Subject: Driverless sprayer for tall cotton

Hello,

We supply and service machines for large cotton farms. Drivers for the defoliant season are scarce, so we want a driverless field sprayer vehicle with a folding 21 m boom and 1,080 litres of spray mix on board. We expect to sell 30 a year at a middle price, not as a premium machine.

The rows are 760 mm apart and the existing wheel tracks 2,280 mm apart. The crop stands up to 1.1 m high and must pass under the body undamaged. Nothing that runs down between the rows may be wider than 420 mm. Some canal bridges have only 2.1 m between their low kerbs.

It should put out 450 l/ha at 1.8 m/s, and the droplets must reach the lower leaves. We set the nozzles anywhere from 1.2 to 1.75 m above the ground. The boom must follow ground that leans 5 degrees from the ground under the wheels. Its ends sometimes touch poles and must survive that.

With full tanks it must climb 7 degrees on soft soil and weigh under 4 t. When parked on a ditch bank, with one wheel 300 mm higher than the others, it must still rest on all four. There is no mains power at the fields, and we want three hours' work between energy stops.

Folded, it has to pass a gate 3.5 m wide and 3.5 m high and stand on a 6.5 m trailer bed. The spray mix is filled and drained by someone on the ground, at no more than 1.6 m, and draining must work without power.

People walk in these fields. The machine must stop for them by itself, and by hand from any corner. If power fails, it must neither roll nor spray.

Regards,
Product management, field machines

## Design

**Getting over the crop**

An axle across the machine would have to pass over 1.1 m of cotton, which would take wheels more than 2.2 m in diameter. So each wheel gets its own leg, running between two rows, and everything else sits on top. The 2,280 mm track is three rows, which puts the wheels midway between rows.

The bridges rule out a fixed track. At 2,280 mm the machine is about 2.66 m over its wheel covers, and the kerbs allow 2.1 m. Telescopic axles would need about 280 mm of slide a side, working under the full bending moment of the wheel. I swing the legs instead. A 380 mm arm turns about an upright axis beside the chassis, and the steering turns the wheel back to straight ahead. Over 98 degrees of swing the track runs from 1,516 to 2,382 mm.

The ditch bank asks for legs of different lengths. Each leg is a 90 mm square steel column sliding 400 mm in a 120 mm sleeve at a chassis corner, driven by an electric cylinder inside it. I leave out springs: 10 mm of sink on one side would move a boom tip by 10 × 10,500 / 2,280 = 46 mm. The price is that only the tyres take fast bumps, because the cylinders move at 10 mm/s.

**What one leg carries**

I add up about 755 kg for the chassis with its units, 4 × 321 kg of legs and 431 kg of lift and boom. That is about 2,470 kg dry, well over my 2,150 kg budget, and about 3,550 kg full. The average wheel load is 8.7 kN. The boom hangs about 2.5 m behind the middle and adds some 1.7 kN to each rear wheel, so I design for 10.4 kN. The 210/95 R20 tyre is rated at 1,500 kg, or 14.7 kN.

At the widest track the wheel stands 791 mm outboard of the column, which gives 10.4 × 0.791 = 8.2 kN m. The 90 × 90 × 8 tube has a section modulus of about 61,400 mm³, so it sees about 134 MPa at rest; the leg's own weight, which I haven't taken off, makes it less. S355 bears that, but fatigue rules here. Two 15 mm cheeks therefore wrap the knee. An 8 mm sole runs unbroken under the foot to its end plate, and a strap doubles the top as far as the bearing seat. No weld crosses the foot's underside between column and end plate.

The swing bearing, 160 × 295 × 35, sees (10.4 - 1.6) × 0.38 = 3.3 kN m at rest, since the 168 kg of fork and wheel don't load it, and it bears 19.7. A wheel at peak torque pulls 1,400 / 0.45 = 3.1 kN, or 1.2 kN m about the swing axis. The gear motor there gives 2,000 N m, and 3,000 at its peak. Dragging a standing wheel sideways would take up to 0.7 × 10.4 × 0.38 = 2.8 kN m, so the track is changed on the move.

For steering on the spot I take a 200 mm round contact patch and a friction of 0.7: 2/3 × 0.7 × 10,400 × 0.1 = 485 N m. An 80:1 worm gear and a 72:18 gear pair turn the servo's effort into 600 N m.

On a 7 degree soft slope, with a rolling resistance of 0.1, the full machine needs 7.7 kN. That is 870 N m at each of four wheels, and the hub motors give 1,000 continuously. A one-sided fork carries the hub, so the wheel comes off outboard once its shroud is off. Fork, tyre and sheet-aluminium shroud measure 378 mm over the screw heads.

**Folding 21 metres**

A rigid wing folded forward would be 9.6 m long, against a 6.5 m bed. A vertical fold would stand the 4.3 m inner section on a hinge 1.4 m up, which is far above the gate. So the wings fold forward in three sections: 4.30, 3.05 and 2.27 m. Two halves would also fit the bed, but the outer half would sweep 4.8 m as it folds; here the middle section sweeps 3.05 m with the tip already folded against it.

The sections are TIG-welded 6061 trusses. In steel, the same tubes would weigh nearly three times as much. I estimate 75, 29 and 13 kg a section, centred about 2.0, 5.7 and 8.3 m from the tilt pins, or 4.2 kN m. The tilt actuator pulls 16 kN on a 0.60 m lever, so 9.6 kN m. The top chord carries 4.2 / 0.51 = 8.2 kN on 611 mm², about 13 MPa at rest.

A parallelogram of 1,120 mm links lifts the boom and keeps it upright; a single arm would tip the nozzles through its whole 48 degree travel. The lift and boom ask at most 430 × 9.81 × 1.12 = 4.7 kN m, and the 20 kN cylinder gives 6.0 on its shortest lever, 0.3 m. The centre frame hangs from one roll pin, with two dampers and a softly sprung trim actuator, so it need not copy every lurch of the chassis.

The last 1.6 m of each wing swings back 80 degrees from an obstacle. Its spring holds it with 500 N × 0.068 m = 34 N m, so about 21 N at the tip starts it moving. If a pole catches the wing between the middle fold and the breakaway, the middle fold's brake slips and lets it swing rearward. A push from behind, inboard of the tip fold, breaks the root away forward at about 2,500 N m. The inner section has no give rearward.

**Liquid, air and energy**

At 1.8 m/s, 27 rows and 450 l/ha ask 100 l/min. Twenty-seven nozzles give 142 at 5 bar and the agitators take 60, so I buy a 210 l/min pump. To push droplets down into the canopy, a 70 mm ducted fan blows over each nozzle and row.

One tank would let the load surge along 2.46 m. Two tanks, for 610 and 470 litres, shorten that run. They are rotationally moulded in HDPE: at 30 of each a year this needs only a simple mould, and it leaves no seams to leak.

The fans take 5.5 kW and the pump 3.4. Rolling on soft soil takes 3.5 kN × 1.8 m/s = 6.3 kW, or about 8 with the drives' losses, so some 17 kW in all. Three hours on battery alone is 51 kWh, or some 535 kg at 105 kg per 10 kWh. A 20 kW petrol generator, 25 litres of fuel and a 10 kWh battery weigh under half that and refill in the field.

**Making and joining it**

Thirty machines a year justify jigs but no dies. The frame, legs and links are sawn tube and laser-cut plate, welded and powder coated; bearing seats and hub faces are machined after welding. Most covers are folded 5052 sheet. Bearings, drives, cylinders, pump and most electrics are bought; the spray board is our own.

Each leg's 25 mm harness crosses its stroke and swing in one free 720 mm loop between two glands, and no tie may go on it. Hoses sag between the lift links and hang in loops under the wing hinges.

The legs are built complete and slid up into their sleeves. Generator, pump and battery rise into their bays on floor pans. Then come the tanks, the lift, and the wings from the root outward. With a sleeve's cap off and its pins out, a height cylinder lifts out upward.

**Check against the brief**

Four changes named below are still missing from the model that follows, and each of them holds up its release: higher hose loops, drain valves that let down, rinse filling from the ground, and contact bumpers.

- Boom and load: met, 21 m and 1,080 litres.
- Crop clearance: met, 1,287 mm under the feet. Raising the chassis does not raise the feet. Undamaged isn't shown yet: the exhaust blows down from about 1.3 m, so its heat on dry leaves at 1.1 m must be measured, and the outlet led elsewhere if it scorches or lights them.
- Width between rows: met, 378 mm.
- Tracks and bridges: met, 2,280 mm is within range, and 1.89 m over the wheels when narrowed.
- Speed and dose: met, 2 m/s and 142 l/min. Reaching the lower leaves: to be tested; the fans are small.
- Nozzle height: the range is met, 1,087 to 1,978 mm, but its low end is missed over the tallest crop. Hoses hang about 270 mm below the nozzles, so they touch 1.1 m cotton when the nozzles are set below about 1.4 m. The hose and cable loops at the folds must be led higher, to hang less than 1,200 - 1,100 = 100 mm below the nozzles; a trial must show that they still follow the half-turn without kinking.
- Following the ground: the range is met, 6 degrees each way. At 1.5 degrees a second, 5 degrees take 3.3 seconds, or 6 m of travel; a field run must show whether that keeps up, or the trim actuator must be faster.
- Pole contact: breakaway fitted, to be tested.
- Slope: met by calculation up to a rolling resistance of about 0.13; that of the buyer's softest soil has to be measured.
- Weight: met by estimate, 3,550 kg plus some 50 kg of petrol and rinse water; to be weighed.
- Ditch bank: met, 400 mm of stroke, but 300 mm takes 30 seconds.
- Three hours' work: to be tested. At 25 % efficiency the fuel gives about 56 kWh, or 3.3 hours.
- Gate and trailer: met, about 2.9 m wide, 2.96 m high to the aerial and 5.1 m long, which leaves 6.5 - 5.1 = 1.4 m for the bumpers ahead of the front wheels.
- Filling and draining: met with the legs drawn in, valves at 1.4 m, draining by gravity. Missed if power fails with the legs right out, as the valves then stand at 1.4 + 0.4 = 1.8 m; they must come down at least 0.2 m on longer hoses, let go by a catch that is worked from no higher than 1.6 m. The rinse tank's filler is at 2.4 m and needs a step, from which someone can fall. That tank must instead be filled through a hose from a coupling at the valves' height, with a vent that copes with the tender's pump.
- Safety: a lidar, seven radars, a stop button on each arm and one in front, spring brakes and spring-closed valves are fitted; to be tested. There are no contact bumpers, and leaves can hide someone from the sensors. Pressure-sensitive bumpers in the stop circuit must go ahead of and behind each wheel, across the front of the body and along the front of the inner wings, as deep as the measured stopping distance asks. Those on the wings must fold flat, as that side swings in against the lift and the tanks.
- Price: not costed. The bought units and the shop hours must be priced before release, and the buyer asked what a middle price is.

I would gauge the column just above its cheeks first, as it is the leg's most stressed weld. Its fatigue life isn't worked out; that has to be done from the stress swings measured there, and the knee made heavier if it falls short. The cable loop passes only a few millimetres from the sleeve flange at the widest track, by estimate, and needs a trial. All four wheels at their peak, with steering, fans, pump and converter, draw about 500 A through a 400 A fuse, which allows that for minutes only. The controller must cut the wheels' current before the fuse blows, and that limit has yet to be set.

design.py (build123d, millimetres) builds the pieces and their assembly, and ends with product, the parts list, where each made piece names the folder of its shop programs. Its other words: bodies: what moves as one, the first standing still; joins: how the copies of a body hold; joints: a tree, each at 0 in the pose drawn; stops: copies that meet at the end of a range; loops: pins that close a linkage; couples: gears, screws, belts and cables; rolls: how it runs on the floor; springs: their two ends; cables: drawn only; order: each copy with the way it comes from, and how far; show: about six seconds of the product at work; along: threaded on before the wire is fixed; carries: the load of its use; yearly: how many are made in a year; spec: the ratings, loads, sizes and flows of such a product; drives: what moves each axis; tools: tool points with their payload. Part 1 of 7:

FILE: design.py
"""Cabless field sprayer robot: four swing legs with steered wheels, 1,080 litres in two tanks and a folding 21 m boom.

It drives toward -y; its left side is +x.
"""
import math
from collections import defaultdict
from functools import cache, partial, wraps

from build123d import *


X, Y, Z = Vector(1, 0, 0), Vector(0, 1, 0), Vector(0, 0, 1)
SIDES = (1, -1)


def square_tube(w, h, wall, r=None):
    return {"type": "box", "w": w, "h": h, "wall": wall, "r": r or 1.5 * wall}


def round_tube(d, wall):
    return {"type": "tube", "d": d, "wall": wall}


def polar(r, angle):
    return r * math.cos(math.radians(angle)), r * math.sin(math.radians(angle))


def ring(d, count, z=0, first=0):
    return [(*polar(d / 2, first + 360 * k / count), z) for k in range(count)]


def pair(at, span):
    return [(at[0] + side * span / 2, at[1], 0) for side in SIDES]


def grid(x, y, z=0, about=(0, 0)):
    return [(about[0] + i * x / 2, about[1] + j * y / 2, z) for i in SIDES for j in SIDES]


def mirrored(points):
    """These corners, and then their images across the first axis."""
    return points + [(p[0], -p[1], *p[2:]) for p in points[::-1]]


CLEAR = {3: 3.4, 4: 4.5, 5: 5.5, 6: 6.6, 8: 9, 10: 11, 12: 13.5}  # clearance holes, ISO 273 medium
SKIN, SKIN_R = 2, 2  # covers and boxes: thickness, inside radius
EDGE_BREAK = 0.25  # on cut edges that a hand meets; open tube ends get it by hand when the welds are dressed
# Rivet nuts carry the screws in all tube walls that are thinner than the screw: their holes, and how far their heads stand off
RIVET_HOLE, RIVET_HEAD = {6: 9, 8: 11}, 1.5

# Stance
TRACK, WHEELBASE = 2280, 3000  # three cotton rows of 760
ARM, ARM_ANGLE, ARM_MOST = 380, 30, 98  # swing axis to steering axis; its angle off the cross direction, and the largest
PIVOT_X, PIVOT_Y = TRACK / 2 - polar(ARM, ARM_ANGLE)[0], WHEELBASE / 2 - polar(ARM, ARM_ANGLE)[1]
LEG_STROKE, STEER_LOCK = 400, 90

# Chassis
FRAME_X = 400  # sleeves and long rails, from the middle
SLEEVE, SLEEVE_Z, SLEEVE_TOP = square_tube(120, 120, 8), 1435, 2275  # seamless, so that no weld bead stands in the bore
RAIL = square_tube(60, 60, 5)
RAIL_HALF = RAIL["w"] / 2
LOW_RAIL_Z, TOP_RAIL_Z, MID_RAIL_Z = 1490, 1730, 1800
RAIL_L, END_RAIL_L = 2 * PIVOT_Y - SLEEVE["w"], 2 * FRAME_X - SLEEVE["w"]
END_HOLE_X, POST_Y = 260, 420
BEARER, BEARER_L, BEARER_PITCH, BEARERS = square_tube(40, 40, 3), 1216, 400, 6
DECK_Z, DECK_T, DECK_LIP, DECK_SCREW_X = TOP_RAIL_Z + RAIL_HALF + BEARER["h"], 3, 40, 595
BEARER_Y = [BEARER_PITCH * (k - (BEARERS - 1) / 2) for k in range(BEARERS)]
PAN_W, PAN_L, PAN_T, PAN_PITCH, PAN_SCREW_Y = 850, 760, 5, 840, 300
PAN_Z = LOW_RAIL_Z - RAIL_HALF - RIVET_HEAD
LAMP_L, LAMP_HOLES, LAMP_Y = 300, 280, (130, -310)
GRILLE_W, GRILLE_TOP, GRILLE_LOW = 620, 140, 70  # width; how far its upper and lower edges stand before the sleeves' middle
GRILLE_SLOT, GRILLE_PITCH, GRILLE_ROWS = (150, 12), 22, 8
CORNER_L, CORNER_SCREWS = 150, [(y, z) for y in (-42, 42) for z in (1860, 2140)]
CAP_OVER, CAP_SCREWS = 4, SLEEVE["w"] - SLEEVE["wall"]  # the lids on the sleeves
STOP_HOLE = 22.3  # IEC 60947 push button
RADAR, RADAR_EAR, RADAR_FEET, RADAR_LEAD, REAR_RADAR_X = (64, 48, 18), 5, pair((0, 0), 80), 18, -200  # they watch the ground all round the robot

# Tanks and what stands round them
TANK_W, TANK_L, TANK_H, TANK_WALL, TANK_CUT, TANK_R = 1200, 2460, 420, 6, 205, 35  # 5 % of air stay over the rated load
TANK_Z = DECK_Z + DECK_T
TANK_PLAY, CUSHION, CUSHION_T = 12, (260, 20, 12), 8  # a moulding may be 1 % off; the foam that holds it down, free and squeezed
RED_Z = TANK_Z + TANK_H + CUSHION_T
UPPER_RAIL_Z = RED_Z - RAIL_HALF - RIVET_HEAD
TANK_STOP, TANK_STOP_L, TANK_STOP_X = square_tube(35, 35, 3), 160, 240  # they take the full tanks' push when it brakes
CELL, CELLS, GROOVE_R, GROOVE_LIP, GROOVE_DEEP = 296, 7, 15, 12, (6, 11)  # shallow and deep grooves in turn
TANK_SEAM, TANK_GAP = CELL / 2, 4  # the bank is two tanks that meet in a deep groove
FRONT_TANK, REAR_TANK = (-TANK_L / 2, TANK_SEAM - TANK_GAP / 2), (TANK_SEAM + TANK_GAP / 2, TANK_L / 2)
NECK_H, NECK_R, BLEND = 22, 14, 7
FILLER = {"d": 232, "mouth": 160, "ring": 210}
FILLERS = [(430, side * 2 * CELL) for side in SIDES]
SUMP, SUMP_FLOOR, SUMP_DEEP, SUMPS = 300, 240, 50, [(0, -BEARER_PITCH), (0, BEARER_PITCH)]  # front and rear
OUTLETS, DRAINS, GAUGES, AGITATORS, WASHES = ([(x, end * y) for end in (-1, 1)] for x, y in ((62, 430), (-50, PAN_PITCH / 2), (0, 335), (-270, 500), (-198, 500)))
AGITATOR_DROP, AGITATOR_TAIL, FITTING_DROP, JET_D, WASH_H = 72, 55, 50, 2.9, 320
PORT_D, SUCTION, SUCTION_BORE, VORTEX_D, VORTEX_GAP = 32, 50, 44, 120, 20
OVERFLOWS, OVERFLOW_RISE = [(-185, -20), (-185, 232)], 28  # on the roofs, either side of the seam
FILL_Z, FILL_PLATE, FILL_SCREWS = 1398, (70, 110, 5), (46, 70)  # each tank's fill and drain valve hangs under the left rail, between two pans
RED, RED_L, RED_PITCH, RED_BARS, RED_ACCESS = square_tube(40, 40, 2, 8), 2660, 592, 4, 15
RINSE_AT, RINSE_Z = (260, -1620), 1990
RINSE_W, RINSE_L, RINSE_H, RINSE_WALL, RINSE_TAPER, RINSE_R = 310, 270, 400, 5, 2.5, 35
RINSE_FILLER = {"d": 150, "mouth": 80, "ring": 128}
SHELF_W, SHELF_L, SHELF_T, SHELF_DROP, SHELF_BAR_L = 350, 360, 3, 130, 440
STRAP_W, STRAP_T, STRAP_R, STRAP_Y, STRAP_LAP = 20, 2, 20, 96, 30
MAST, MAST_L = square_tube(25, 25, 2), 560
STALK, STALK_L, STALK_Z = square_tube(50, 50, 3), 520, 2050  # the folded wings lie on these
REST_W, REST_T, REST_Z, REST_HORN, REST_SCREWS, REST_TILT = 230, 12, 2141, 60, 150, 0.99
AERIAL_PLATE_T, AERIAL_REACH, AERIAL_STUD, AERIAL_HOLE, ANTENNA_PLUG = 8, 50, 18, 17, (32, 0, 15)

# Boxes: width, height, depth
POWER_BOX, POWER_BOX_Y, POWER_BOX_HOLES = (420, 280, 110), 540, 340
CABINET = (600, 460, 170)
LID_DEEP, LID_GAP, GASKET_FREE, GASKET_T, GASKET_W = 26, 0.4, 6, 4, 12  # the gasket free, and squeezed by the box's rim
CLINCH_HOLE, ENTRY_HOLE, MEMBRANE_T, MEMBRANE_LAP, MEMBRANE_GRIP = 5.4, 50, 3, 6, 0.4
CAP_HOLE, CAP_BORE = 30, 22
HARNESS = 25  # the cable to each leg, and from there to its wheel
GLAND, GLAND_PITCH, GLAND_THREAD, GLAND_HEAD, GLAND_HOLE = 50, 1.5, 14, 20, 50.5  # EN 60423 M50: one grips each end of a leg's cable loop
GLAND_LEADS = {"supply": (HARNESS, -6), "height": (10, 14)}  # each lead's diameter, and its place over the gland's axis
LOOP_Y, LOOP_Z, LOOP_LEAN = 800, 1495, 45  # the loop's bracket on the low rail: where its bend lies, and how far it leans out
LOOP_W, LOOP_T, LOOP_BEND, LOOP_LAP, LOOP_REACH = 70, 3, 6, 25, 55  # its width, thickness and inside radius, its lap on the rail, and from the bend to the gland
CONTACTORS, FUSE_AT, FUSE_BLOCK = [(-170, -50), (-170, 50)], (-95, 0), (56, 190, 100)
# Each entry: its place, its diameter, and how high over the box's floor its leads run
POWER_ENTRIES = {"control": (-5, -60, 40, 45), "battery": (55, -60, 46, 70), "rear legs": (55, 0, 60, 80), "fans": (55, 60, 30, 66),
                 "pump": (168, -60, 40, 92), "generator": (168, 0, 46, 100), "front legs": (168, 60, 60, 89)}
# Each lead: its entry, its place in that, and its diameter
POWER_LEADS = {"control": ("control", 0, 9, 12), "lift": ("control", 0, -9, 10), "fans": ("fans", 0, 0, 20), "pump": ("pump", 0, -9, 12), "converter": ("pump", 0, 9, 12),
               **{(unit, side): (unit, 0, 11 * side, d) for unit, d in (("battery", 16), ("generator", 14)) for side in SIDES},
               **{(unit, "CAN"): (unit, -12, 0, 6) for unit in ("battery", "generator")},
               **{(legs, side): (legs, 0, 14 * side, HARNESS) for legs in ("front legs", "rear legs") for side in SIDES}}
BOARD, BOARD_R, BOARD_AT, BOARD_LIFT = (160, 100, 1.6), 3, (-150, 50), 10
BOARD_POSTS = grid(150, 90) + [(0, side * 28, 0) for side in SIDES]
BOARD_SUPPLY, BOARD_LINK, BOARD_OUT_Y = (60, -42), (72, 15), -42  # its terminals
PILOT_AT, RELAY_AT = (140, 60), (170, -80)
CABINET_ENTRIES = {"board": (-150, -100), "autopilot": (-45, -100), "supply": (50, -105), "stop": (50, -52)}
CABINET_LEADS = {"valves": ("board", 15, 0, 8), ("lamps", 1): ("board", -15, 0, 6), ("lamps", -1): ("board", 5, 0, 6), "front lamps": ("board", -5, 0, 6),
                 "lidar": ("autopilot", 17, 0, 8), "front antenna": ("autopilot", 4, 0, 12), "rear antenna": ("autopilot", -8, 0, 5), "radio": ("autopilot", -17, 0, 5),
                 "converter": ("supply", 0, -9, 14), "boom": ("supply", 0, 9, 14), "control": ("stop", 0, -7, 12), "stop": ("stop", 0, 7, 10), "radars": ("stop", -13, -17, 6)}

# Power and spray units on the floor pans: middle and spacing of their four M8 feet
BIG_FEET = (600, 560)
PUMP_AT, PUMP_FEET = (-150, -190), (300, 160)
VALVES_AT, VALVES_FEET = (-270, 190), (90, 240)
STRAINER_AT, STRAINER_FEET = (-40, 170), (100, 100)
FUEL_AT, FUEL_FEET = (225, -100), (180, 440)
OIL_DRAIN, OIL_HOLE, STRAINER_HOLE = (0, -20), 70, 100  # in the pans
EXHAUST, EXHAUST_AT, EXHAUST_L, EXHAUST_LEAN = round_tube(40, 1.5), (205, 78, 12), 120, 45  # it blows down and inward under the belly, away from the fillers
EXHAUST_FLANGE, EXHAUST_T, EXHAUST_SCREWS, EXHAUST_HOLE = 124, 5, 100, 144
PIPE_GUARD, PIPE_GUARD_L, GUARD_VENT, GUARD_VENTS = round_tube(70, 1.5), 180, 20, (30, 60)
SHIELD_X, SHIELD_Y, SHIELD_H, SHIELD_FOOT = (-130, 360), 368, 262, 34
SHIELD_SCREWS = [(x, SHIELD_Y - 20) for x in (-100, 140, 330)]
CONVERTER_AT, CONVERTER_FEET, CONVERTER_PLUGS = (225, 285), (200, 110), [(-140, 50, 20), (0, 95, 90)]

# Leg column and foot
COLUMN, COLUMN_Z, COLUMN_TOP = square_tube(90, 90, 8), 1295, 2220
FOOT, FOOT_PAST = square_tube(90, 80, 6), 110
FOOT_TOP, FOOT_REACH = COLUMN_Z + FOOT["h"], PIVOT_X - FRAME_X
CHEEK_T, CHEEK_BACK, CHEEK_L, CHEEK_TOP, CHEEK_R = 15, 37, 140, 1412, 25  # the knee's cheeks, from the column's axis; the radius in their throat
FOOT_PLATE_T, FOOT_PLATE_W, FOOT_FLARE, SOLE_TIP, SOLE_DRAIN = 8, 140, 50, 44, 14  # the plates over and under the foot; they are widest from the cheeks to the seat
RIB_T, FOOT_END_W, FOOT_RIB_X, FOOT_RIB_REACH, FOOT_RIB_TOE = 8, 160, 113, 48, 10  # the foot's end plate and gussets, which carry the seat
LEG_PIN_LOW, LEG_PIN_TOP, LEG_SOCKET = COLUMN_Z + FOOT["h"] / 2, 2245, 55
SLEEVE_BORE, LEG_PLAY = SLEEVE["w"] - 2 * SLEEVE["wall"], 0.4  # pads and strips are cut to suit each batch of tube
PAD_D, PAD_SPIGOT, PAD_Z, LEG_PAD_T = 70, 20, 2185, (SLEEVE_BORE - COLUMN["w"]) / 2 - LEG_PLAY
STRIP_W, STRIP_H, STRIP_LOW, STRIP_LIP = 78, 80, 13, (6, 7)  # the strips lie on the tubes' flats only; their lip's height and reach
MOUTH, MOUTH_R, MOUTH_SCREWS, FLANGE_T, RETAINER_T, RETAINER_GAP = 160, 11, 138, 10, 8, 2
MOUTH_Z = SLEEVE_Z - STRIP_LIP[0]
WIPER, WIPER_T, WIPER_GRIP, NIPPLE_Z = 126, 3, 0.2, SLEEVE_Z + STRIP_H + 60

# Crossed roller bearings: 115 x 240 x 28 at the steering joint, 160 x 295 x 35 at the swing joint
SLEW_ID, SLEW_OD, SLEW_B, SLEW_PITCH, SLEW_ROLLER = 115, 240, 28, 178, 11.2
SLEW_INNER, SLEW_OUTER, SLEW_HOLES, SLEW_SINK, SLEW_HEAD = 139, 217, 12, 8.6, 14  # screw circles and counterbores, M8
SLEW_HUB, SLEW_RELIEF, FIT = 165, 190, 0.16  # what touches only its own ring; play of a pilot
SWING_ID, SWING_OD, SWING_B, SWING_PITCH, SWING_ROLLER = 160, 295, 35, 227.5, 14
SWING_INNER, SWING_OUTER, SWING_SINK, SWING_HEAD = 184, 270, 10.8, 17.5  # M10
SWING_HUB, SWING_RELIEF = 212, 242
SLEW_SEAT, SWING_SEAT = SLEW_OD + FIT, SWING_OD + FIT
SEAT_D, SEAT_T, SEAT_RIM, SEAT_FLOOR = 308, 16, 4, 5
DRAIN_D, SEAT_DRAINS = 6.5, [(x, y) for x, y, _ in grid(130, 130)]
SOCKET_D, SOCKET_H, HEX = 90, 44, 55
SPIGOT_T, SPIGOT_BORE, SPIGOT_RECESS, MOTOR_PILOT = 4, 96, 146, 110

# Arm
PLATE_Z, PLATE_T, PLATE_W = FOOT_TOP + SEAT_T + SWING_B + SPIGOT_T, 20, 280
PLATE_BACK, PLATE_FRONT, PLATE_RECESS = 135, 510, 3
PLATE_TOP = PLATE_Z + PLATE_T
PLATE_DRAINS = [(190, -45), (190, 45), (-118, -122), (-118, 122)]
WEB_T, WEB_TOP, WEB_FLAT, WEB_WINDOWS = 8, 1612, (100, 320), [(10, 1512, 80), (125, 1530, 110), (255, 1530, 110)]
SWING_SCREWS, SWING_MOTOR_D, CAP_TOP = 215, 190, 1790
MODULE, WHEEL_TEETH, PINION_TEETH, BACKLASH, GEAR_Z, GEAR_B = 3, 72, 18, 0.15, 1455, 32
PINION_X = ARM - MODULE * (WHEEL_TEETH + PINION_TEETH) / 2
PINION_BORE, PINION_HUB, PINION_H, KEY_W, KEY_TOP = 25, 44, 44, 8, 15.8  # DIN 6885 keyway
STEER_Z = PLATE_Z + PLATE_RECESS - SLEW_B
CABLE_BORE, GEAR_BORE, GEAR_RECESS = 96, 100, 188
PILLARS, PILLAR_D, PILLAR_H = grid(120, 228, about=(220, 0)), 22, 50
PILLAR_PILOT, PILLAR_SINK = 16, 4  # the pillars' ends sit in bored seats, and so fix the gears' centre distance
MOUNT_T, WORM_PILOT, WORM_FEET = 10, 70, (70, 70)
TRAY_X, TRAY_END, TRAY_T, TRAY_SCREWS = 170, 305, 3, (205, 290)  # the tray's apron and its front edge
DRIVE, DRIVE_Z, DRIVE_FEET = (36, 270, 136), 1532, (220, 50)  # the drive stands on the apron, so that its plugs lie over the tray
PLUGS, SOCKET_L, PLUG_Z = {40: (46, 100, 1.5), 23: (27, 72, 1), 12: (15, 48, 1)}, 10, 1642  # by their threads: diameter, length and pitch
COVER_GAP = 2  # the cover stands off the webs on rubber washers
COVER_W, COVER_R, COVER_LOW, COVER_TOP = PLATE_W + 2 * (WEB_T + COVER_GAP + SKIN), 8, 1430, 1675
COVER_BACK, COVER_BROW, COVER_TIP, COVER_CHIN = -170, 330, (590, 1550), 520
COVER_SCREWS, ARM_ENTRY_Z = [(-80, 1490), (420, 1490)], 1625
MOTOR_HOLE, MOTOR_SEAL_BORE = SWING_MOTOR_D + 12, SWING_MOTOR_D - 4  # the seal is stretched over the motor

# Fork, wheel and shroud; x points inboard
CROWN, CROWN_L, CROWN_X, CROWN_TOP = square_tube(60, 120, 2, 4), 790, 150, 1270  # the two long beams carry the shroud
CROWN_LOW, CROWN_HALF = CROWN_TOP - CROWN["h"], CROWN_X + CROWN["w"] / 2
CROWN_TIE, GUSSET_T, GUSSET_X, GUSSET_LOW = square_tube(60, 120, 4), 4, 20, 980  # each leg and its tie are one gusseted knee
CROWN_PLATE, CROWN_LID_L, CROWN_DRAINS, NECK_PILOT = (280, 344, 15), 198, 210, 112
NECK_GUARD, NECK_GUARD_H = round_tube(250, 2), 110
FORK_LEG, FORK_Y, FORK_LOW = RAIL, 145, 320
HANGER, HANGER_LOW = square_tube(30, 40, 3), 920
HUB_PLATE, HUB_PILOT, HUB_SCREWS = (330, 240, 14), 170, 200  # it is faced after welding
HUB_FACE, DOWEL = CROWN_X - FORK_LEG["w"] / 2 - HUB_PLATE[2], (12, 30)
TYRE_R, TYRE_W, TYRE_LUGS = 450, 210, 18  # 210/95 R20
STUDS, STUD_D, STUD_CIRCLE, RIM_BORE, DISC_IN, DISC_OUT = 6, 18, 205, 161, -30, -38  # six-stud farm hub
SHROUD_X = CROWN_HALF + RIVET_HEAD
SHROUD_BACK, SHROUD_TOP, SHROUD_LOW, NOTCH_Y, NOTCH_Z = 404, 1245, 700, 290, 860
SHROUD_SCREWS, SHROUD_REAR_SCREW = [(FORK_Y, 960), (-FORK_Y, 960), (-350, 1172)], (350, 1172)
SHROUD_RIB_L, SHROUD_RIB_W, SHROUD_RIB_T, SHROUD_RIB_Z = 480, 14, 3, 1015  # the rib that stiffens the outboard panel from the nose back
NOSE_BACK, NOSE_BEND, NOSE_ANGLE, NOSE_TOP, NOSE_LOW = -105, -450, 15, 1190, 700
NOSE_FRONT, NOSE_R, NOSE_LEAN, NOSE_SWEEP, NOSE_LIP = -490, 1100, 20, 32, 12  # the hollow front: its upper end, radius, first lean, arc

# Pins and lugs
BIG_PIN, SMALL_PIN, PIN_PLAY, PIN_END, WELD_PLAY = 25, 16, 0.08, 0.3, 0.4
STOCK_PLAY, FIT_UP = 3, 0.5  # on a pin across raw tube, rolled plate and their coats; a side, where a plate is welded round a tube
CLIP = {25: (23.9, 1.3, 1.2, 3), 16: (15.2, 1.1, 1, 2.2)}  # DIN 471: groove, its width, the ring's thickness and width
EYE_T, BUSH_OD, BUSH_FLANGE = 20, 28, 1.5
BIG_LUG_T, BIG_GAP, BIG_R, BIG_REACH = 10, 22.5, 25, 50
SMALL_LUG_T, SMALL_GAP, SMALL_R, SMALL_REACH = 8, 21, 18, 40
BOSS_D, BOSS_L, BOSS_GAP = 42, 56, 60
SMALL_BUSH = 18  # it lines every eye of a 16 mm pin in aluminium and in the fold linkages

# Electric cylinders: pin to pin when drawn in, stroke, rod, tube, motor
LIFT_RAM = {"closed": 875, "stroke": 400, "rod": 36, "tube": 70}
LEG_RAM = {**LIFT_RAM, "closed": LEG_PIN_TOP - LEG_PIN_LOW}
LEG_EYES = [section["w"] - 2 * section["wall"] - 1 for section in (SLEEVE, COLUMN)]  # the cross tubes of a leg's cylinder and of its rod
FOLD_RAM = {"closed": 565, "stroke": 300, "rod": 28, "tube": 50, "motor": 64}
ROOT_RAM = {**FOLD_RAM, "closed": 665, "motor": 70, "springs": (68, 170)}  # springs: the can in which the screw's thrust bearing floats
TILT_RAM = {**ROOT_RAM, "closed": 450, "stroke": 200}
TRIM_RAM = {**ROOT_RAM, "closed": 545, "stroke": 120, "springs": (68, 280)}
LIGHT_RAM = {"closed": 405, "stroke": 250, "rod": 20, "tube": 36, "motor": 44}
DAMPER = {"closed": 230, "stroke": 70, "rod": 14, "tube": 40}

# Boom lift, carrier and centre frame
LINK, LINK_L, LINK_END, LINK_REACH = square_tube(80, 50, 4), 1120, 35, 60
LINK_Y, LINK_LOW, LINK_TOP = PIVOT_Y + SLEEVE["w"] / 2 + LINK_REACH, 1560, 2040
LINK_TIES, LINK_COVER, LINK_COVER_DROP, LINK_COVER_SCREWS = (450, 820), (260, 1030), 90, (320, 970)
LIFT_RANGE, ROLL_RANGE, TILT_RANGE = [-12, 36], [-6, 6], [-5, 10]
BEAM, CARRIER_LOW, BEAM_TOP = square_tube(50, 100, 4), 1480, 2200
CARRIER_Y = LINK_Y + LINK_L + LINK_REACH + BEAM["w"] / 2
PAD_GAP, PAD_T, UPPER_PAD_Z = 10, 9.5, 2135
BOOM_Y = CARRIER_Y + BEAM["w"] + PAD_GAP
ROLL_Z = BEAM_TOP - BEAM["h"] / 2
STUB, STUB_L, STUB_Z = square_tube(50, 50, 4), 65, 2000
CENTRE_HALF, CENTRE_POST, CENTRE_POST_X = 930, square_tube(50, 60, 4), 800
GUIDE, GUIDE_Z = square_tube(50, 80, 6), 1720
KEEPER_SPAN, KEEPER_W, KEEPER_T, KEEPER_STUD = 210, 80, 15, 25
DAMPER_X, TRIM_X, TRIM_Z = 640, -260, 1900
JUNCTION, JUNCTION_HOLES = (200, 50, 90), 230
HOOD_REACH, HOOD_DROP, HOOD_SCREWS = 250, 230, (-750, -250, 250, 750)

# Wing; x runs outward from the robot's middle, y rearward from the boom's plane
SPAN, CHORD_Z, TOP_Z = 21000, 1440, 1950
ROOT_X = CENTRE_POST_X + CENTRE_POST["h"] / 2 + BIG_REACH
ROOT_KNUCKLES, ROOT_HORN, HORN_COLLAR = (1540, 2010), 200, 14
HORN_HEEL, ROOT_STOP, ROOT_STOP_L, STOP_BOLT, STOP_HEAD = 100, 38, 38, (20, 45), (30, 12.5)  # the open wing's stop, behind the boom's plane
FOLD_POST, FOLD_POST_TOP, FOLD_FOOT_L = square_tube(70, 70, 4), 2090, 220
FOLD_POST_X = ROOT_X + BIG_REACH + FOLD_POST["w"] / 2
TILT_X, TILT_RAM_Z = FOLD_POST_X + FOLD_POST["w"] / 2 + BIG_REACH, 2050
ROOT_RAM_X = 70
CHORD_GAP, BULKHEAD_T = 110, 10
INNER_LOW, INNER_TOP = square_tube(40, 40, 3, 4), square_tube(60, 50, 3, 4)
LIGHT_CHORD, MIDDLE_TOP, NODE = square_tube(30, 30, 2.5, 3), square_tube(30, 40, 2.5, 3), square_tube(100, 30, 2.5, 3)
STRUT, STRUT_GAP, STRUT_TOP_Y = round_tube(25, 2), 28, 14
INNER_START, INNER_TOP_START = TILT_X + BIG_REACH + BULKHEAD_T, 1650
INNER_POST_X, INNER_NODE, INNER_BAY, INNER_BAYS = 1740, 1830, 600, 5
INNER_STRUT, ROOT_STRUT_Z, ROOT_RUNG_X = round_tube(25, 3), 46, 1132  # the first diagonal stands so high on the chord's cap that its line meets the tilt pin
BRACE, BRACE_RUN, BRACE_PITCH = round_tube(20, 3), 122, 160  # the zigzag that shuts the truss's floor against twist
BRACE_FIELDS = {1312: 2, 1997: 3, 2722: 3, 3356: 3, 4188: 4, 4967: 1}  # middle and count; fans, rungs and the wing rest's horns stand between them
TILT_EYE = (1600, 0, 1970)  # ahead of the top chord, on the line from the cylinder's seat to the truss's first node
TILT_CHEEK_R, TILT_CHEEK_L, TILT_CHEEK_TAPER, TILT_CHEEK_LAP = 24, 300, 100, 18
SIGN, SIGN_X, TAG, TAG_X = (220, 200), 3450, (200, 120), 4800
DOUBLER_X, DOUBLER_L = 6500, 800
MIDDLE_NODES = (5450, 5840, 6300, 6820, 7070, 7420, 7750)  # low and high in turn
MIDDLE_HIGH, MIDDLE_END_Z = 1940, 1620
TIP_TOP_Z, TIP_POSTS = 1580, (8980, 9750, SPAN / 2 - LIGHT_CHORD["w"] / 2)
BULKHEAD_LOW, FOLD_DECK_T, LINK_LIFT, ANCHOR_TAIL, HORN_TOP = 1412, 12, 36, 100, 26
STIFFENER_Y, FAN_STIFFENER_Y = 60, 67  # a post behind each bulkhead carries the fold's forces from the knuckles to the linkage
SPACER = {"type": "round", "d": 20}  # between a rocker's plates
# The two half-turn folds: hinge, side it folds to, half the gap, knuckles, deck height, the linkage as seen from the hinge, and the open stop's height
MIDDLE_FOLD = {"x": 5180, "y": 115, "side": 1, "gap": 80, "knuckles": (1480, 1890), "deck": TOP_Z + INNER_TOP["h"] / 2,
               "anchor": (-70, -5), "horn": polar(70, -135), "link": 180, "ram": (-800, -110), "stop": 1940}
TIP_FOLD = {"x": 8230, "y": 105, "side": -1, "gap": 60, "knuckles": (1465, 1615), "deck": 1705,
            "anchor": (-60, 2), "horn": polar(60, -130), "link": 150, "ram": (-600, -100), "stop": 1660}
INNER_END, MIDDLE_START = (MIDDLE_FOLD["x"] + side * (MIDDLE_FOLD["gap"] + BULKHEAD_T) for side in (-1, 1))
MIDDLE_END, TIP_START = (TIP_FOLD["x"] + side * (TIP_FOLD["gap"] + BULKHEAD_T) for side in (-1, 1))
MIDDLE_SLOPE = math.atan2(MIDDLE_HIGH - MIDDLE_END_Z, MIDDLE_END - MIDDLE_START)
STOP_POST, STOP_OUT, STOP_THREAD = 28, 25, 30  # a stop's post, how far its screw stands out, and its tapped depth
# The last 1.6 m of each wing swing back from an obstacle, and a spring draws them against their buffer again
BREAK_X, BREAK_PLATE_Y, BREAK_TOP, BREAK_EAR = 8915, (-90, -22, 48), 1608, 1468  # the hinge; its plates' front edge, notch and rear edge
BREAK_ANGLE = 2 * math.degrees(math.atan2(SMALL_REACH, BREAK_PLATE_Y[2]))  # there the plates' rear edges meet
TIP_END, BREAK_START = (BREAK_X + side * (SMALL_REACH + BULKHEAD_T) for side in (-1, 1))
CRANK, BUFFER_Y, BUFFER = polar(80, -125), -70, (30, 30)
SPRING_WIRE, SPRING_D, SPRING_COILS = 5, 33, 58
DUCT, DUCT_Z = square_tube(25, 60, 1.5, 2), 1550
MIDDLE_DUCT, TIP_DUCT, BREAK_DUCT = (5720, 7320), (8540, 8740), (9160, 10380)

# Fans, nozzles and pipes
ROW, FANS = 760, 14  # one fan over each row, from the middle one outward; the wheels run between the rows
FAN_X = [ROW * k for k in range(FANS)]
CENTRE_FANS, INNER_FANS, MIDDLE_FANS, TIP_FANS, BREAK_FANS = [-ROW, *FAN_X[:2]], FAN_X[2:7], FAN_X[7:11], FAN_X[11:12], FAN_X[12:]
FAN_D, FAN_Z, FAN_H, FAN_REACH, FAN_HOLES, FAN_SCREW_Z = 82, 1415, 68, 50, 36, 1462
BRACKET_T, SADDLE_W, SADDLE_SCREWS, SADDLE_H, SADDLE_SLIT = 8, 44, 32, 17, 1
PIPE, PIPE_Z, PIPE_PORT = round_tube(21.3, 1.6), 1385, 9.5  # DN15 pipe, with the 3/8 inch holes of wet-boom nozzle bodies
NOZZLE_DROP, NOZZLE_EAR, NOZZLE_SCREWS, NOZZLE_SLIT = 65, 11.5, 34, 1
PIPE_BEFORE, PIPE_PAST, TIP_STAY = 50, 90, 220  # pipe before the first nozzle and past the last; the tip's second bracket
TAIL_L, ELBOW = 32, (16, 44)  # from a pipe's end to a straight hose tail's, and to an elbow's, along and across
BEND_ANGLE, BEND_R, BOW_R = 45, 20, 120  # the breakaway's inlet bend, and the radius of the hose before it
SONAR_X = 10440

STEEL, SHEET, ALLOY = "structural steel S355", "mild steel S235", "alloy steel 42CrMo4"
ALUMINIUM, SOFT_ALUMINIUM, ACETAL = "aluminium 6061-T6", "aluminium 5052-H32", "acetal (POM)"
BLACK, WHITE, CREAM, GREY, SILVER = "#1c1d1f paint", "#eeeeec paint", "#e6e1d9 paint", "#b4b4b2 paint", "#cfcec9 paint"
DARK, RED_PAINT, ZINC = "#55524f paint", "#d4474c paint", "zinc steel"


# ---------------------------------------------------------------- Sketches and features that the pieces share

def outline(corners, plane=Plane.XY):
    """A sketch through corners (x, y); a third number rounds that corner."""
    with BuildSketch(plane) as sketch:
        Polygon(*[corner[:2] for corner in corners], align=None)
        for x, y, r in [corner for corner in corners if len(corner) == 3]:
            fillet(sketch.vertices().sort_by_distance((x, y, 0))[0], r)
    return sketch.sketch


def belt(circles):
    """A sketch drawn taut round circles (x, y, r), counter-clockwise; r may be 0."""
    pairs = list(zip(circles, circles[1:] + circles[:1]))
    normals = [math.degrees(math.atan2(b[1] - a[1], b[0] - a[0]) - math.acos((a[2] - b[2]) / math.dist(a[:2], b[:2]))) for a, b in pairs]
    on = lambda circle, angle: Vector(circle[:2]) + Vector(polar(circle[2], angle))
    with BuildSketch() as sketch:
        with BuildLine():
            for k, (a, b) in enumerate(pairs):
                before, after = normals[k - 1], normals[k]
                if a[2]:
                    ThreePointArc(on(a, before), on(a, before + (after - before) % 360 / 2), on(a, after))
                Line(on(a, after), on(b, after))
        make_face()
    return sketch.sketch


def oblong(w, h, r, plane=Plane.XY):
    with BuildSketch(plane) as sketch:
        RectangleRounded(w, h, r)
    return sketch.sketch


def folded(path, t, r, plane):
    """The section of a bent sheet: t thick to the left of the path, with inside radius r."""
    points = [Vector(p) for p in path]
    ways = [(b - a).normalized() for a, b in zip(points, points[1:])]
    near, far = [], []
    for point, before, after in zip(points, ways[:1] + ways, ways + ways[-1:]):
        other = point + Z.cross(before + after) * (t / (1 + before.dot(after)))
        turn = before.cross(after).Z
        radii = [(), ()] if abs(turn) < 1e-9 else [(r + t,), (r,)] if turn > 0 else [(r,), (r + t,)]
        near.append((point.X, point.Y, *radii[0]))
        far.append((other.X, other.Y, *radii[1]))
    return outline(near + far[::-1], plane)


def stock(section, start=0):
    """The section of a tube that runs along X."""
    with BuildSketch(Plane.YZ.offset(start)) as sketch:
        wall = section["wall"]
        if section["type"] == "box":
            RectangleRounded(section["w"], section["h"], section["r"])
            RectangleRounded(section["w"] - 2 * wall, section["h"] - 2 * wall, section["r"] - wall, mode=Mode.SUBTRACT)
        else:
            Circle(section["d"] / 2)
            Circle(section["d"] / 2 - wall, mode=Mode.SUBTRACT)
    return sketch.sketch


def teeth(count, z):
    """The outline of a 20 degree involute spur gear, with a tooth on +X."""
    pressure, pitch_r = math.radians(20), MODULE * count / 2
    base, root, tip = pitch_r * math.cos(pressure), pitch_r - 1.25 * MODULE, pitch_r + MODULE
    involute = lambda angle: math.tan(angle) - angle
    half = lambda r: math.degrees((math.pi * MODULE - 2 * BACKLASH) / 4 / pitch_r + involute(pressure) - involute(math.acos(min(1, base / r))))
    low = max(base, root)
    radii = [low + (tip - low) * k / 2 for k in range(3)]
    with BuildLine() as tooth:
        for side in SIDES:
            ThreePointArc(*[polar(r, side * half(r)) for r in radii])
            if low > root:
                Line(polar(root, side * half(low)), polar(low, side * half(low)))
        Line(polar(tip, -half(tip)), polar(tip, half(tip)))
        Line(polar(root, half(low)), polar(root, 360 / count - half(low)))
    with BuildSketch(Plane.XY.offset(z)) as sketch:
        make_face([edge.rotate(Axis.Z, 360 * k / count) for k in range(count) for edge in tooth.edges()])
    return sketch.sketch


def rod(d, spots, way, length, mode=Mode.ADD):
    """Cylinders that run from each spot along way."""
    with Locations(*[Plane(Vector(spot), z_dir=way) for spot in spots]):
        Cylinder(d / 2, length, align=(Align.CENTER, Align.CENTER, Align.MIN), mode=mode)


def holes(d, spots, way=Z, depth=None):
    """Holes from each spot along way; without a depth they go right through, both ways."""
    through = 1000
    rod(d, spots if depth else [Vector(spot) - way * through for spot in spots], way, depth or 2 * through, Mode.SUBTRACT)


def block(size, at, r=0, mode=Mode.ADD):
    """A block that stands on at, with its upright edges rounded by r."""
    plane = Plane(Vector(at), x_dir=X, z_dir=Z)
    extrude(oblong(*size[:2], r, plane) if r else outline([(i * size[0] / 2, j * size[1] / 2) for i, j in ((1, 1), (-1, 1), (-1, -1), (1, -1))], plane), size[2], dir=Z, mode=mode)


def turned(profile, mode=Mode.ADD):
    """A body about Z through the points (radius, z)."""
    revolve(outline(profile, Plane.XZ), Axis.Z, mode=mode)


def plain_tube(section, length):
    with BuildPart() as tube:
        extrude(stock(section), length)
    return tube.part


def mitred_tube(section, length, start, end):
    """A tube along X whose ends lean toward +X on the +Y side by start and end degrees."""
    spare = 100
    with BuildPart() as tube:
        extrude(stock(section, -spare), length + 2 * spare)
        split(bisect_by=Plane((0, 0, 0), z_dir=polar(1, -start)), keep=Keep.TOP)
        split(bisect_by=Plane((length, 0, 0), z_dir=polar(1, -end)), keep=Keep.BOTTOM)
    return tube.part


def lug(r, reach, width, t, bore):
    """A plate with its eye at the origin and its welded edge at x = -reach."""
    with BuildPart() as plate:
        extrude(belt([(0, 0, r), (-reach, width / 2, 0), (-reach, -width / 2, 0)]), t / 2, both=True)
        holes(bore, [(0, 0)])
    return plate.part


PIECES = {}


def register(make, entry, mirror):
    """Lists a piece; mirror is the axis of its own across which it is symmetric."""
    make = cache(make)
    make.title, make.mirror = make.__name__.removeprefix("make_").replace("_", " ").capitalize(), mirror
    PIECES[make.title] = entry
    return make


def made(material, finish, mirror="z", **more):
    return lambda make: register(make, {"folder": make.__name__.removeprefix("make_"), "material": material, "finish": finish, **more}, mirror)


def deburred(t, along=None):
    """Breaks the cut edges on both sides of a sheet that is t thick: all of them, or those along one axis."""
    def around(as_cut):
        @wraps(as_cut)
        def make():
            blank, narrow = as_cut(), lambda face: 2 * face.area < t * sum(edge.length for edge in face.edges())
            with BuildPart() as sheet:
                add(blank)
                sides = {edge for face in sheet.faces() if not narrow(face) for edge in face.edges()}
                cut = sheet.faces().filter_by(narrow).edges().filter_by(lambda edge: edge in sides).sort_by(SortBy.LENGTH, reverse=True)
                chamfer(cut.filter_by(along) if along else cut, EDGE_BREAK)
            return sheet.part
        make.as_cut = as_cut
        return make
    return around


def bought(name, material, finish, grams, mirror="y", **more):
    return lambda make: register(make, {"bought": name, "material": material, "finish": finish, "grams": grams, **more}, mirror)


def standard(name):
    return lambda make: register(make, {"bought": name}, "y")


def threads(d, spots, way, depth, male=False, pitch=None):
    pitch = pitch or {3: 0.5, 4: 0.7, 5: 0.8, 6: 1, 8: 1.25, 10: 1.5, 12: 1.75, 16: 2}[d]
    return [{"male": male, "d": d, "pitch": pitch, "from": list(Vector(spot)), "to": list(Vector(spot) + way * depth)} for spot in spots]


def sockets(each):
    """A unit's round sockets: the thread, the middle of its end, and the way it faces."""
    for d, at, way in each:
        rod(d, [at], -way, 2 * SOCKET_L + 2)


def socket_threads(each):
    return [thread for d, at, way in each for thread in threads(d, [at], -way, SOCKET_L, True, PLUGS[d][2])]


# ---------------------------------------------------------------- Chassis

@made(STEEL, BLACK)
def make_sleeve():
    with BuildPart() as sleeve:
        extrude(stock(SLEEVE), SLEEVE_TOP - SLEEVE_Z)
        holes(6, [(NIPPLE_Z - SLEEVE_Z, 0, 0)], Y, SLEEVE["w"])
        holes(BIG_PIN, [(LEG_PIN_TOP - SLEEVE_Z, 0, 0)])
        holes(6, [(z - SLEEVE_Z, 0, y) for y, z in CORNER_SCREWS], Y)
        holes(4, [(SLEEVE_TOP - SLEEVE_Z, side * CAP_SCREWS / 2, 0) for side in SIDES], -X, 12)
    return sleeve.part


@made(SHEET, BLACK)
def make_sleeve_cap():
    """With it off, the height cylinder lifts out of the leg."""
    with BuildPart() as cap:
        extrude(oblong(*[SLEEVE["w"] + 2 * CAP_OVER] * 2, SLEEVE["r"] + CAP_OVER), SHELF_T / 2, both=True)
        holes(CLEAR[4], pair((0, 0), CAP_SCREWS))
        holes(CAP_HOLE, [(0, 0)])  # the height cylinder's socket
    return cap.part


@made(SOFT_ALUMINIUM, WHITE)
@deburred(SKIN)
def make_corner_cover():
    """It carries the tank's side on over a front sleeve; as (y, z - TANK_Z) from the sleeve's middle."""
    front, slot = -SLEEVE["w"] / 2, STALK["h"] + 12
    with BuildPart() as cover:
        extrude(oblong(CORNER_L, TANK_H, 12, Plane((front + CORNER_L / 2, TANK_H / 2, 0))), SKIN / 2, both=True)
        block((SLEEVE["w"] + slot, slot, 2 * SKIN), (front, STALK_Z - TANK_Z, -SKIN), 6, Mode.SUBTRACT)
        holes(CLEAR[6], [(y, z - TANK_Z) for y, z in CORNER_SCREWS])
    return cover.part


@made(STEEL, BLACK, "y")
def make_low_rail():
    with BuildPart() as rail:
        extrude(stock(RAIL, -RAIL_L / 2), RAIL_L)
        holes(RIVET_HOLE[8], [(bay * PAN_PITCH + side * PAN_SCREW_Y, 0, 0) for bay in (-1, 0, 1) for side in SIDES], -Z, RAIL["h"])
        holes(RIVET_HOLE[6], [(y + side * LAMP_HOLES / 2, 0, 0) for y in LAMP_Y for side in SIDES], Y)
        holes(RIVET_HOLE[6], pair((POWER_BOX_Y, 0), POWER_BOX_HOLES), Y)
    return rail.part


@made(STEEL, BLACK)
def make_top_rail():
    with BuildPart() as rail:
        extrude(stock(RAIL, -RAIL_L / 2), RAIL_L)
        holes(RIVET_HOLE[6], pair((POWER_BOX_Y, 0), POWER_BOX_HOLES) + RADAR_FEET, Y)
    return rail.part


@made(STEEL, BLACK)
def make_end_rail():
    with BuildPart() as rail:
        extrude(stock(RAIL, -END_RAIL_L / 2), END_RAIL_L)
        spots = pair((0, 0), 2 * END_HOLE_X)
        holes(RIVET_HOLE[8], spots, Z, RAIL["h"])
        holes(RIVET_HOLE[6], spots, Y, RAIL["w"])
    return rail.part


@made(STEEL, BLACK)
def make_rail_post():
    return plain_tube(RAIL, TOP_RAIL_Z - LOW_RAIL_Z - RAIL["h"])


LOOP_ALONG = Z.rotate(Axis.Y, LOOP_LEAN)
LOOP_SEAT = Plane(LOOP_ALONG * LOOP_REACH, x_dir=LOOP_ALONG, z_dir=Y.cross(LOOP_ALONG)).offset(LOOP_T)  # under the gland's head


@made(STEEL, BLACK, "y")
def make_loop_bracket():
    """It aims a leg's cables down and outward, so that their loop keeps off the sleeve; its back lies on x = 0."""
    tip = LOOP_ALONG * (LOOP_REACH + LOOP_W / 2)
    with BuildPart() as bracket:
        extrude(folded([(tip.X, tip.Z), (0, 0), (0, -LOOP_LAP)], LOOP_T, LOOP_BEND, Plane.XZ), LOOP_W / 2, both=True)
        fillet(bracket.edges().filter_by(Axis(tip, LOOP_SEAT.z_dir)), 30)
        holes(GLAND_HOLE, [LOOP_SEAT.origin], LOOP_SEAT.z_dir)
    return bracket.part


@made(STEEL, BLACK)
def make_bearer():
    with BuildPart() as bearer:
        extrude(stock(BEARER, -BEARER_L / 2), BEARER_L)
        holes(CLEAR[6], pair((0, 0), 2 * DECK_SCREW_X), Z, BEARER["h"])
    return bearer.part


@made(STEEL, BLACK)
def make_tank_stop():
    return plain_tube(TANK_STOP, TANK_STOP_L)


def tank_plan(inset, span=(-TANK_L / 2, TANK_L / 2), radii=(60, 40)):
    """The ground plan between two values of y, about their middle; the bank's four outer corners are cut."""
    x, y, cut = TANK_W / 2 - inset, (span[1] - span[0]) / 2 - inset, TANK_CUT - inset * (2 - math.sqrt(2))
    cut_end = [(a, b, radii[0] - inset) for a, b in ((x, y - cut), (x - cut, y), (cut - x, y), (-x, y - cut))]
    square_end = [(side * x, y, radii[1] - inset) for side in SIDES]
    ends = [cut_end if abs(end) == TANK_L / 2 else square_end for end in span[::-1]]
    return outline([(side * a, side * b, *[r] * (r > 0)) for side, end in zip(SIDES, ends) for a, b, r in end])


in_tank = lambda span, spots: [(x, y - sum(span) / 2) for x, y in spots if span[0] < y < span[1]]


@made(SOFT_ALUMINIUM, GREY)
@deburred(DECK_T)
def make_tank_deck():
    edge = TANK_W / 2 + TANK_PLAY + DECK_T
    with BuildPart() as deck:
        extrude(folded([(-edge, DECK_LIP), (-edge, 0), (edge, 0), (edge, DECK_LIP)], DECK_T, DECK_T, Plane.XZ), TANK_L / 2 - TANK_CUT, both=True)
        extrude(tank_plan(5, radii=(0, 0)), DECK_T)
        holes(CLEAR[6], [(side * DECK_SCREW_X, y) for side in SIDES for y in BEARER_Y])
        holes(150, AGITATORS + WASHES)
        for at in SUMPS:
            block((SUMP + 50, SUMP + 50, DECK_T), (*at, 0), 50, Mode.SUBTRACT)
    return deck.part


def floor_pan(feet, openings, small=()):
    with BuildPart() as pan:
        extrude(oblong(PAN_W, PAN_L, 15), -PAN_T)
        holes(CLEAR[8], grid(2 * FRAME_X, 2 * PAN_SCREW_Y) + feet)
        for d, at in openings:
            holes(d, [at])
        if small:
            holes(CLEAR[6], small)
    return pan.part


@made(SOFT_ALUMINIUM, BLACK)
def make_power_pan():
    return floor_pan(grid(*BIG_FEET), [(OIL_HOLE, OIL_DRAIN), (EXHAUST_HOLE, EXHAUST_AT)], SHIELD_SCREWS)


SPRAY_BAY = [(PUMP_AT, PUMP_FEET), (VALVES_AT, VALVES_FEET), (STRAINER_AT, STRAINER_FEET), (FUEL_AT, FUEL_FEET), (CONVERTER_AT, CONVERTER_FEET)]


@made(SOFT_ALUMINIUM, BLACK)
def make_pump_pan():
    return floor_pan([spot for at, feet in SPRAY_BAY for spot in grid(*feet, about=at)], [(STRAINER_HOLE, STRAINER_AT)])


@made(SOFT_ALUMINIUM, "aluminium")
@deburred(SKIN)
def make_heat_shield():
    """It stands between the silencer and the fuel."""
    with BuildPart() as shield:
        extrude(folded([(SHIELD_Y - SHIELD_FOOT, 0), (SHIELD_Y, 0), (SHIELD_Y, SHIELD_H)], SKIN, SKIN_R, Plane.YZ.offset(SHIELD_X[0])), SHIELD_X[1] - SHIELD_X[0], dir=X)
        holes(CLEAR[6], SHIELD_SCREWS)
    return shield.part


@made("stainless steel 304", "stainless steel")
def make_tail_pipe():
    return mitred_tube(EXHAUST, EXHAUST_L, EXHAUST_LEAN, 0)

@made("stainless steel 304", "stainless steel")
def make_pipe_guard():
    """It reaches past the pipe's end; the jet draws air in through its vents, which keeps it cool and thins the gas."""
    with BuildPart() as guard:
        add(mitred_tube(PIPE_GUARD, PIPE_GUARD_L, EXHAUST_LEAN, 0))
        holes(GUARD_VENT, [(x, 0) for x in GUARD_VENTS])
    return guard.part


@made("stainless steel 304", "stainless steel")
def make_exhaust_flange():
    with BuildPart() as flange:
        Cylinder(EXHAUST_FLANGE / 2, EXHAUST_T)
        holes(EXHAUST["d"] - 2 * EXHAUST["wall"], [(0, 0)])
        holes(CLEAR[8], pair((0, 0), EXHAUST_SCREWS))
    return flange.part


GRILLE_H = MID_RAIL_Z - LOW_RAIL_Z + RAIL["h"] + 2 * (SKIN + RIVET_HEAD)
GRILLE_FACE = Plane((0, -GRILLE_LOW, 0), x_dir=X, z_dir=(0, -GRILLE_H, GRILLE_LOW - GRILLE_TOP))
GRILLE_LAMPS, GRILLE_LIDAR, GRILLE_STOP, LIDAR_FEET = [(-151, 38), (151, 38)], (0, 280), (230, 280), (80, 40)  # on that face
GRILLE_SOUNDER = (-GRILLE_STOP[0], GRILLE_STOP[1])


@made(SHEET, BLACK)
@deburred(SKIN)
def make_grille():
    with BuildPart() as grille:
        extrude(folded([(20, GRILLE_H), (-GRILLE_TOP, GRILLE_H), (-GRILLE_LOW, 0), (20, 0)], SKIN, SKIN_R, Plane.YZ), GRILLE_W / 2, both=True)
        holes(CLEAR[8], [(side * END_HOLE_X, 0) for side in SIDES])
        with BuildSketch(GRILLE_FACE):
            with Locations((0, 155)), GridLocations(GRILLE_SLOT[0] + 30, GRILLE_PITCH, 3, GRILLE_ROWS):
                SlotOverall(*GRILLE_SLOT)
            with Locations(*GRILLE_LAMPS):
                Circle(12)
                with GridLocations(LAMP_HOLES, 0, 2, 1):
                    Circle(CLEAR[6] / 2)
            with Locations(GRILLE_LIDAR):
                Circle(12)
                with GridLocations(*LIDAR_FEET, 2, 2):
                    Circle(CLEAR[5] / 2)
            with Locations(GRILLE_STOP, GRILLE_SOUNDER):
                Circle(STOP_HOLE / 2)
        extrude(amount=-SKIN, mode=Mode.SUBTRACT)
    return grille.part


@made(SHEET, GREY)
@deburred(SKIN)
def make_grille_cheek():
    lean = (GRILLE_TOP - GRILLE_LOW) / GRILLE_H
    front = lambda z: -GRILLE_LOW - lean * z + SKIN * math.hypot(1, lean)
    with BuildPart() as cheek:
        extrude(outline([(-RAIL_HALF - 2, SKIN), (-RAIL_HALF - 2, GRILLE_H - SKIN), (front(GRILLE_H - SKIN), GRILLE_H - SKIN, 3), (front(SKIN), SKIN, 3)]), SKIN / 2, both=True)
    return cheek.part


# ---------------------------------------------------------------- Tanks

def filler_neck(filler, top, inset):
    """The raised neck that a lid's ring is welded to, as a body of its own about Z."""
    r = filler["d"] / 2
    with BuildPart() as neck:
        turned([(0, top - 30), (r + BLEND + 1, top - 30), (r + BLEND + 1, top - inset), (r - inset, top - inset, BLEND + inset),
                (r - inset, top + NECK_H - inset, NECK_R - inset), (0, top + NECK_H - inset)])
    return neck.part


def sump(inset):
    """The well in a tank's floor, as a body of its own; it reaches a little into the tank."""
    slope = (SUMP - SUMP_FLOOR) / SUMP_DEEP
    with BuildPart() as well:
        for z in (inset - SUMP_DEEP, 20):
            with BuildSketch(Plane.XY.offset(z)):
                Rectangle(*[SUMP + slope * z - inset * math.hypot(2, slope)] * 2)
        loft(ruled=True)
        fillet(well.edges() - well.edges().group_by(Axis.Z)[-1], 25 - inset)
    return well.part


def is_sharp(part, edge):
    """Whether two faces meet at an angle along this edge."""
    normals = [face.normal_at(edge @ 0.5) for face in part.faces() if edge in face.edges()]
    return normals[0].dot(normals[-1]) < 0.99


def tank_body(span, inset):
    """A tank's outside, or with inset the room in it."""
    ribs = [(GROOVE_R - GROOVE_DEEP[1 - k % 2], CELL * (k - CELLS / 2)) for k in range(1, CELLS)]
    with BuildPart() as body:
        extrude(tank_plan(inset, span).moved(Pos(0, 0, inset)), TANK_H - 2 * inset)
        fillet(body.edges().group_by(Axis.Z)[0] + body.edges().group_by(Axis.Z)[-1], TANK_R - inset)
        for off, y in in_tank(span, ribs):  # up one side, over the top and down the other
            x, top = TANK_W / 2 + off, TANK_H + off
            with BuildLine() as path:
                FilletPolyline((x, y, -10), (x, y, top), (-x, y, top), (-x, y, -10), radius=TANK_R + off)
            with BuildSketch(Plane((x, y, -10))) as section:
                Circle(GROOVE_R + inset)
            sweep(section.sketch, path.wire(), mode=Mode.SUBTRACT)
        fillet(body.edges().filter_by(lambda edge: is_sharp(body.part, edge)), GROOVE_LIP - inset)
        with Locations(*in_tank(span, SUMPS)):
            add(sump(inset))
        floor = body.faces().filter_by(Plane.XY).sort_by(Axis.Z)[1]
        fillet(floor.inner_wires()[0].edges(), GROOVE_LIP + inset)
        with Locations(*in_tank(span, FILLERS)):
            add(filler_neck(FILLER, TANK_H, inset))
    return body.part


def spray_tank(span):
    mouth = in_tank(span, FILLERS)[0]
    with BuildPart() as tank:
        add(tank_body(span, 0))
        add(tank_body(span, TANK_WALL), mode=Mode.SUBTRACT)
        holes(FILLER["mouth"], [(*mouth, TANK_H)], Z, NECK_H)
        holes(PORT_D, [(*at, TANK_H) for at in in_tank(span, OVERFLOWS)], -Z, 2 * TANK_WALL)
        holes(PORT_D, in_tank(span, AGITATORS + WASHES) + [(*at, -SUMP_DEEP) for at in in_tank(span, DRAINS + GAUGES)], Z, 2 * TANK_WALL)
        holes(SUCTION, [(*at, -SUMP_DEEP) for at in in_tank(span, OUTLETS)], Z, 2 * TANK_WALL)
    return tank.part


@made("HDPE", "#efefec plastic")
def make_front_tank():
    return spray_tank(FRONT_TANK)


@made("HDPE", "#efefec plastic")
def make_rear_tank():
    return spray_tank(REAR_TANK)


def rinse_body(inset):
    with BuildPart() as body:
        grow = 2 * RINSE_H * math.tan(math.radians(RINSE_TAPER))
        for z, more in ((inset, 0), (RINSE_H - inset, grow)):
            with BuildSketch(Plane.XY.offset(z)):
                Rectangle(RINSE_W + more - 2 * inset, RINSE_L + more - 2 * inset)
        loft(ruled=True)
        fillet(body.edges(), RINSE_R - inset)
        add(filler_neck(RINSE_FILLER, RINSE_H, inset))
    return body.part


@made("HDPE", "#efefec plastic")
def make_rinse_tank():
    with BuildPart() as tank:
        add(rinse_body(0))
        add(rinse_body(RINSE_WALL), mode=Mode.SUBTRACT)
        holes(RINSE_FILLER["mouth"], [(0, 0, RINSE_H)], Z, NECK_H)
        holes(PORT_D, [(0, 0)], Z, 2 * RINSE_WALL)
    return tank.part


def tank_lid(filler, height):
    r = filler["mouth"] / 2
    with BuildPart() as lid:
        turned([(r - 4, -8), (r - 0.5, -8), (r - 0.5, 0), (filler["ring"] / 2, 0), (filler["ring"] / 2, 4), (r + 6, 4),
                (r + 6, height, 5), (0, height + 3), (0, height - 1), (r - 4, height - 4)])
        rod(0.4 * r, [(0, 0, height)], Z, 9)  # breather
    return lid.part


@bought("screw lid 160 mm with spin-weld ring, seal, a breather that a float shuts against splashes, and a relief valve of 0.04 bar", "HDPE", "#2f74d8 plastic", 420)
def make_tank_lid():
    return tank_lid(FILLER, 24)


@bought("screw lid 80 mm with spin-weld ring, seal and breather", "HDPE", "black plastic", 110)
def make_rinse_lid():
    return tank_lid(RINSE_FILLER, 16)


def spin_flange(below, above, port=PORT_D):
    """The flange that is spin-welded round a port, between the profiles of what hangs below it and what stands in the tank."""
    r, rim = port / 2 - 0.3, port / 2 + 16
    turned([*above, (r, 4), (r, 0), (rim, 0), (rim, -6), *below])


def tank_fitting(tail, bore, port=PORT_D):
    with BuildPart() as fitting:
        spin_flange([(tail / 2, -10), (tail / 2, -FITTING_DROP), (bore / 2, -FITTING_DROP)], [(bore / 2, 4)], port)
    return fitting.part


@bought("spin-weld tank fitting for a 50 mm port, with 50 mm hose tail", "HDPE", "black plastic", 90)
def make_tank_fitting():
    """One tank alone feeds the boom and its own agitator, 172 l/min, at 1.9 m/s."""
    return tank_fitting(SUCTION, SUCTION_BORE, SUCTION)


@bought("anti-vortex plate 120 mm on three vanes, to press into a 50 mm tank fitting", "HDPE", "black plastic", 45)
def make_vortex_plate():
    """Its vanes stand on the sump's floor, z = 0."""
    r, deep = SUCTION_BORE / 2 + 0.1, 22
    with BuildPart() as plate:
        turned([(r - 5, -deep), (r - 1, -deep), (r, 3 - deep), (r, 0), (2 * r, 0), (2 * r, VORTEX_GAP), (r - 5, VORTEX_GAP)])
        with BuildPart(mode=Mode.INTERSECT), PolarLocations(VORTEX_D / 4, 3):
            Box(VORTEX_D / 2, 3, 3 * deep)
        rod(VORTEX_D, [(0, 0, VORTEX_GAP)], Z, 3)
    return plate.part


@bought("spin-weld tank fitting for a 32 mm port, with 38 mm hose tail", "HDPE", "black plastic", 60)
def make_drain_fitting():
    return tank_fitting(38, 27)


@bought("spin-weld tank elbow for a 32 mm port, with 32 mm hose tail", "HDPE", "black plastic", 70)
def make_overflow_elbow():
    """Whatever the valves do, a full tank runs over into the other."""
    with BuildPart() as elbow:
        spin_flange([(18, -10), (18, -OVERFLOW_RISE - 19, 2), (0, -OVERFLOW_RISE - 19)], [(0, 4)])
        rod(32, [(AGITATOR_TAIL, 0, -OVERFLOW_RISE)], -X, AGITATOR_TAIL)
        holes(25, [(0, 0, -OVERFLOW_RISE)], X, AGITATOR_TAIL)
        holes(26, [(0, 0, 4)], -Z, OVERFLOW_RISE + 18)
    return elbow.part


@bought("rotating tank wash nozzle, 20 l/min at 4 bar, on a spin-weld lance with check valve and 19 mm hose tail", "HDPE", "black plastic", 190)
def make_wash_lance():
    with BuildPart() as lance:  # its head is drawn at rest, as one with the lance
        spin_flange([(13, -10), (13, -AGITATOR_DROP - 13), (0, -AGITATOR_DROP - 13)], [(0, WASH_H), (14, WASH_H, 10), (14, WASH_H - 36), (11, WASH_H - 40), (11, 4)])
        rod(19, [(AGITATOR_TAIL, 0, -AGITATOR_DROP)], -X, AGITATOR_TAIL)
        holes(13, [(0, 0, -AGITATOR_DROP)], X, AGITATOR_TAIL)
        holes(14, [(0, 0, WASH_H - 8)], -Z, WASH_H + AGITATOR_DROP)
        for way in ring(2, 4, 0.5):
            holes(2.2, [(0, 0, WASH_H - 22)], Vector(way).normalized(), 20)
    return lance.part


@made(STEEL, BLACK)
def make_valve_hanger():
    """About the valve's axis."""
    top = LOW_RAIL_Z - RAIL_HALF - FILL_Z
    half, low = FILL_PLATE[0] / 2, top - FILL_PLATE[1]
    with BuildPart() as plate:
        extrude(outline([(-half, low, 8), (half, low, 8), (half, top), (-half, top)]), FILL_PLATE[2] / 2, both=True)
        holes(50, [(0, 0)])
        holes(CLEAR[6], grid(*FILL_SCREWS))
    return plate.part


FILL_TAIL = 60
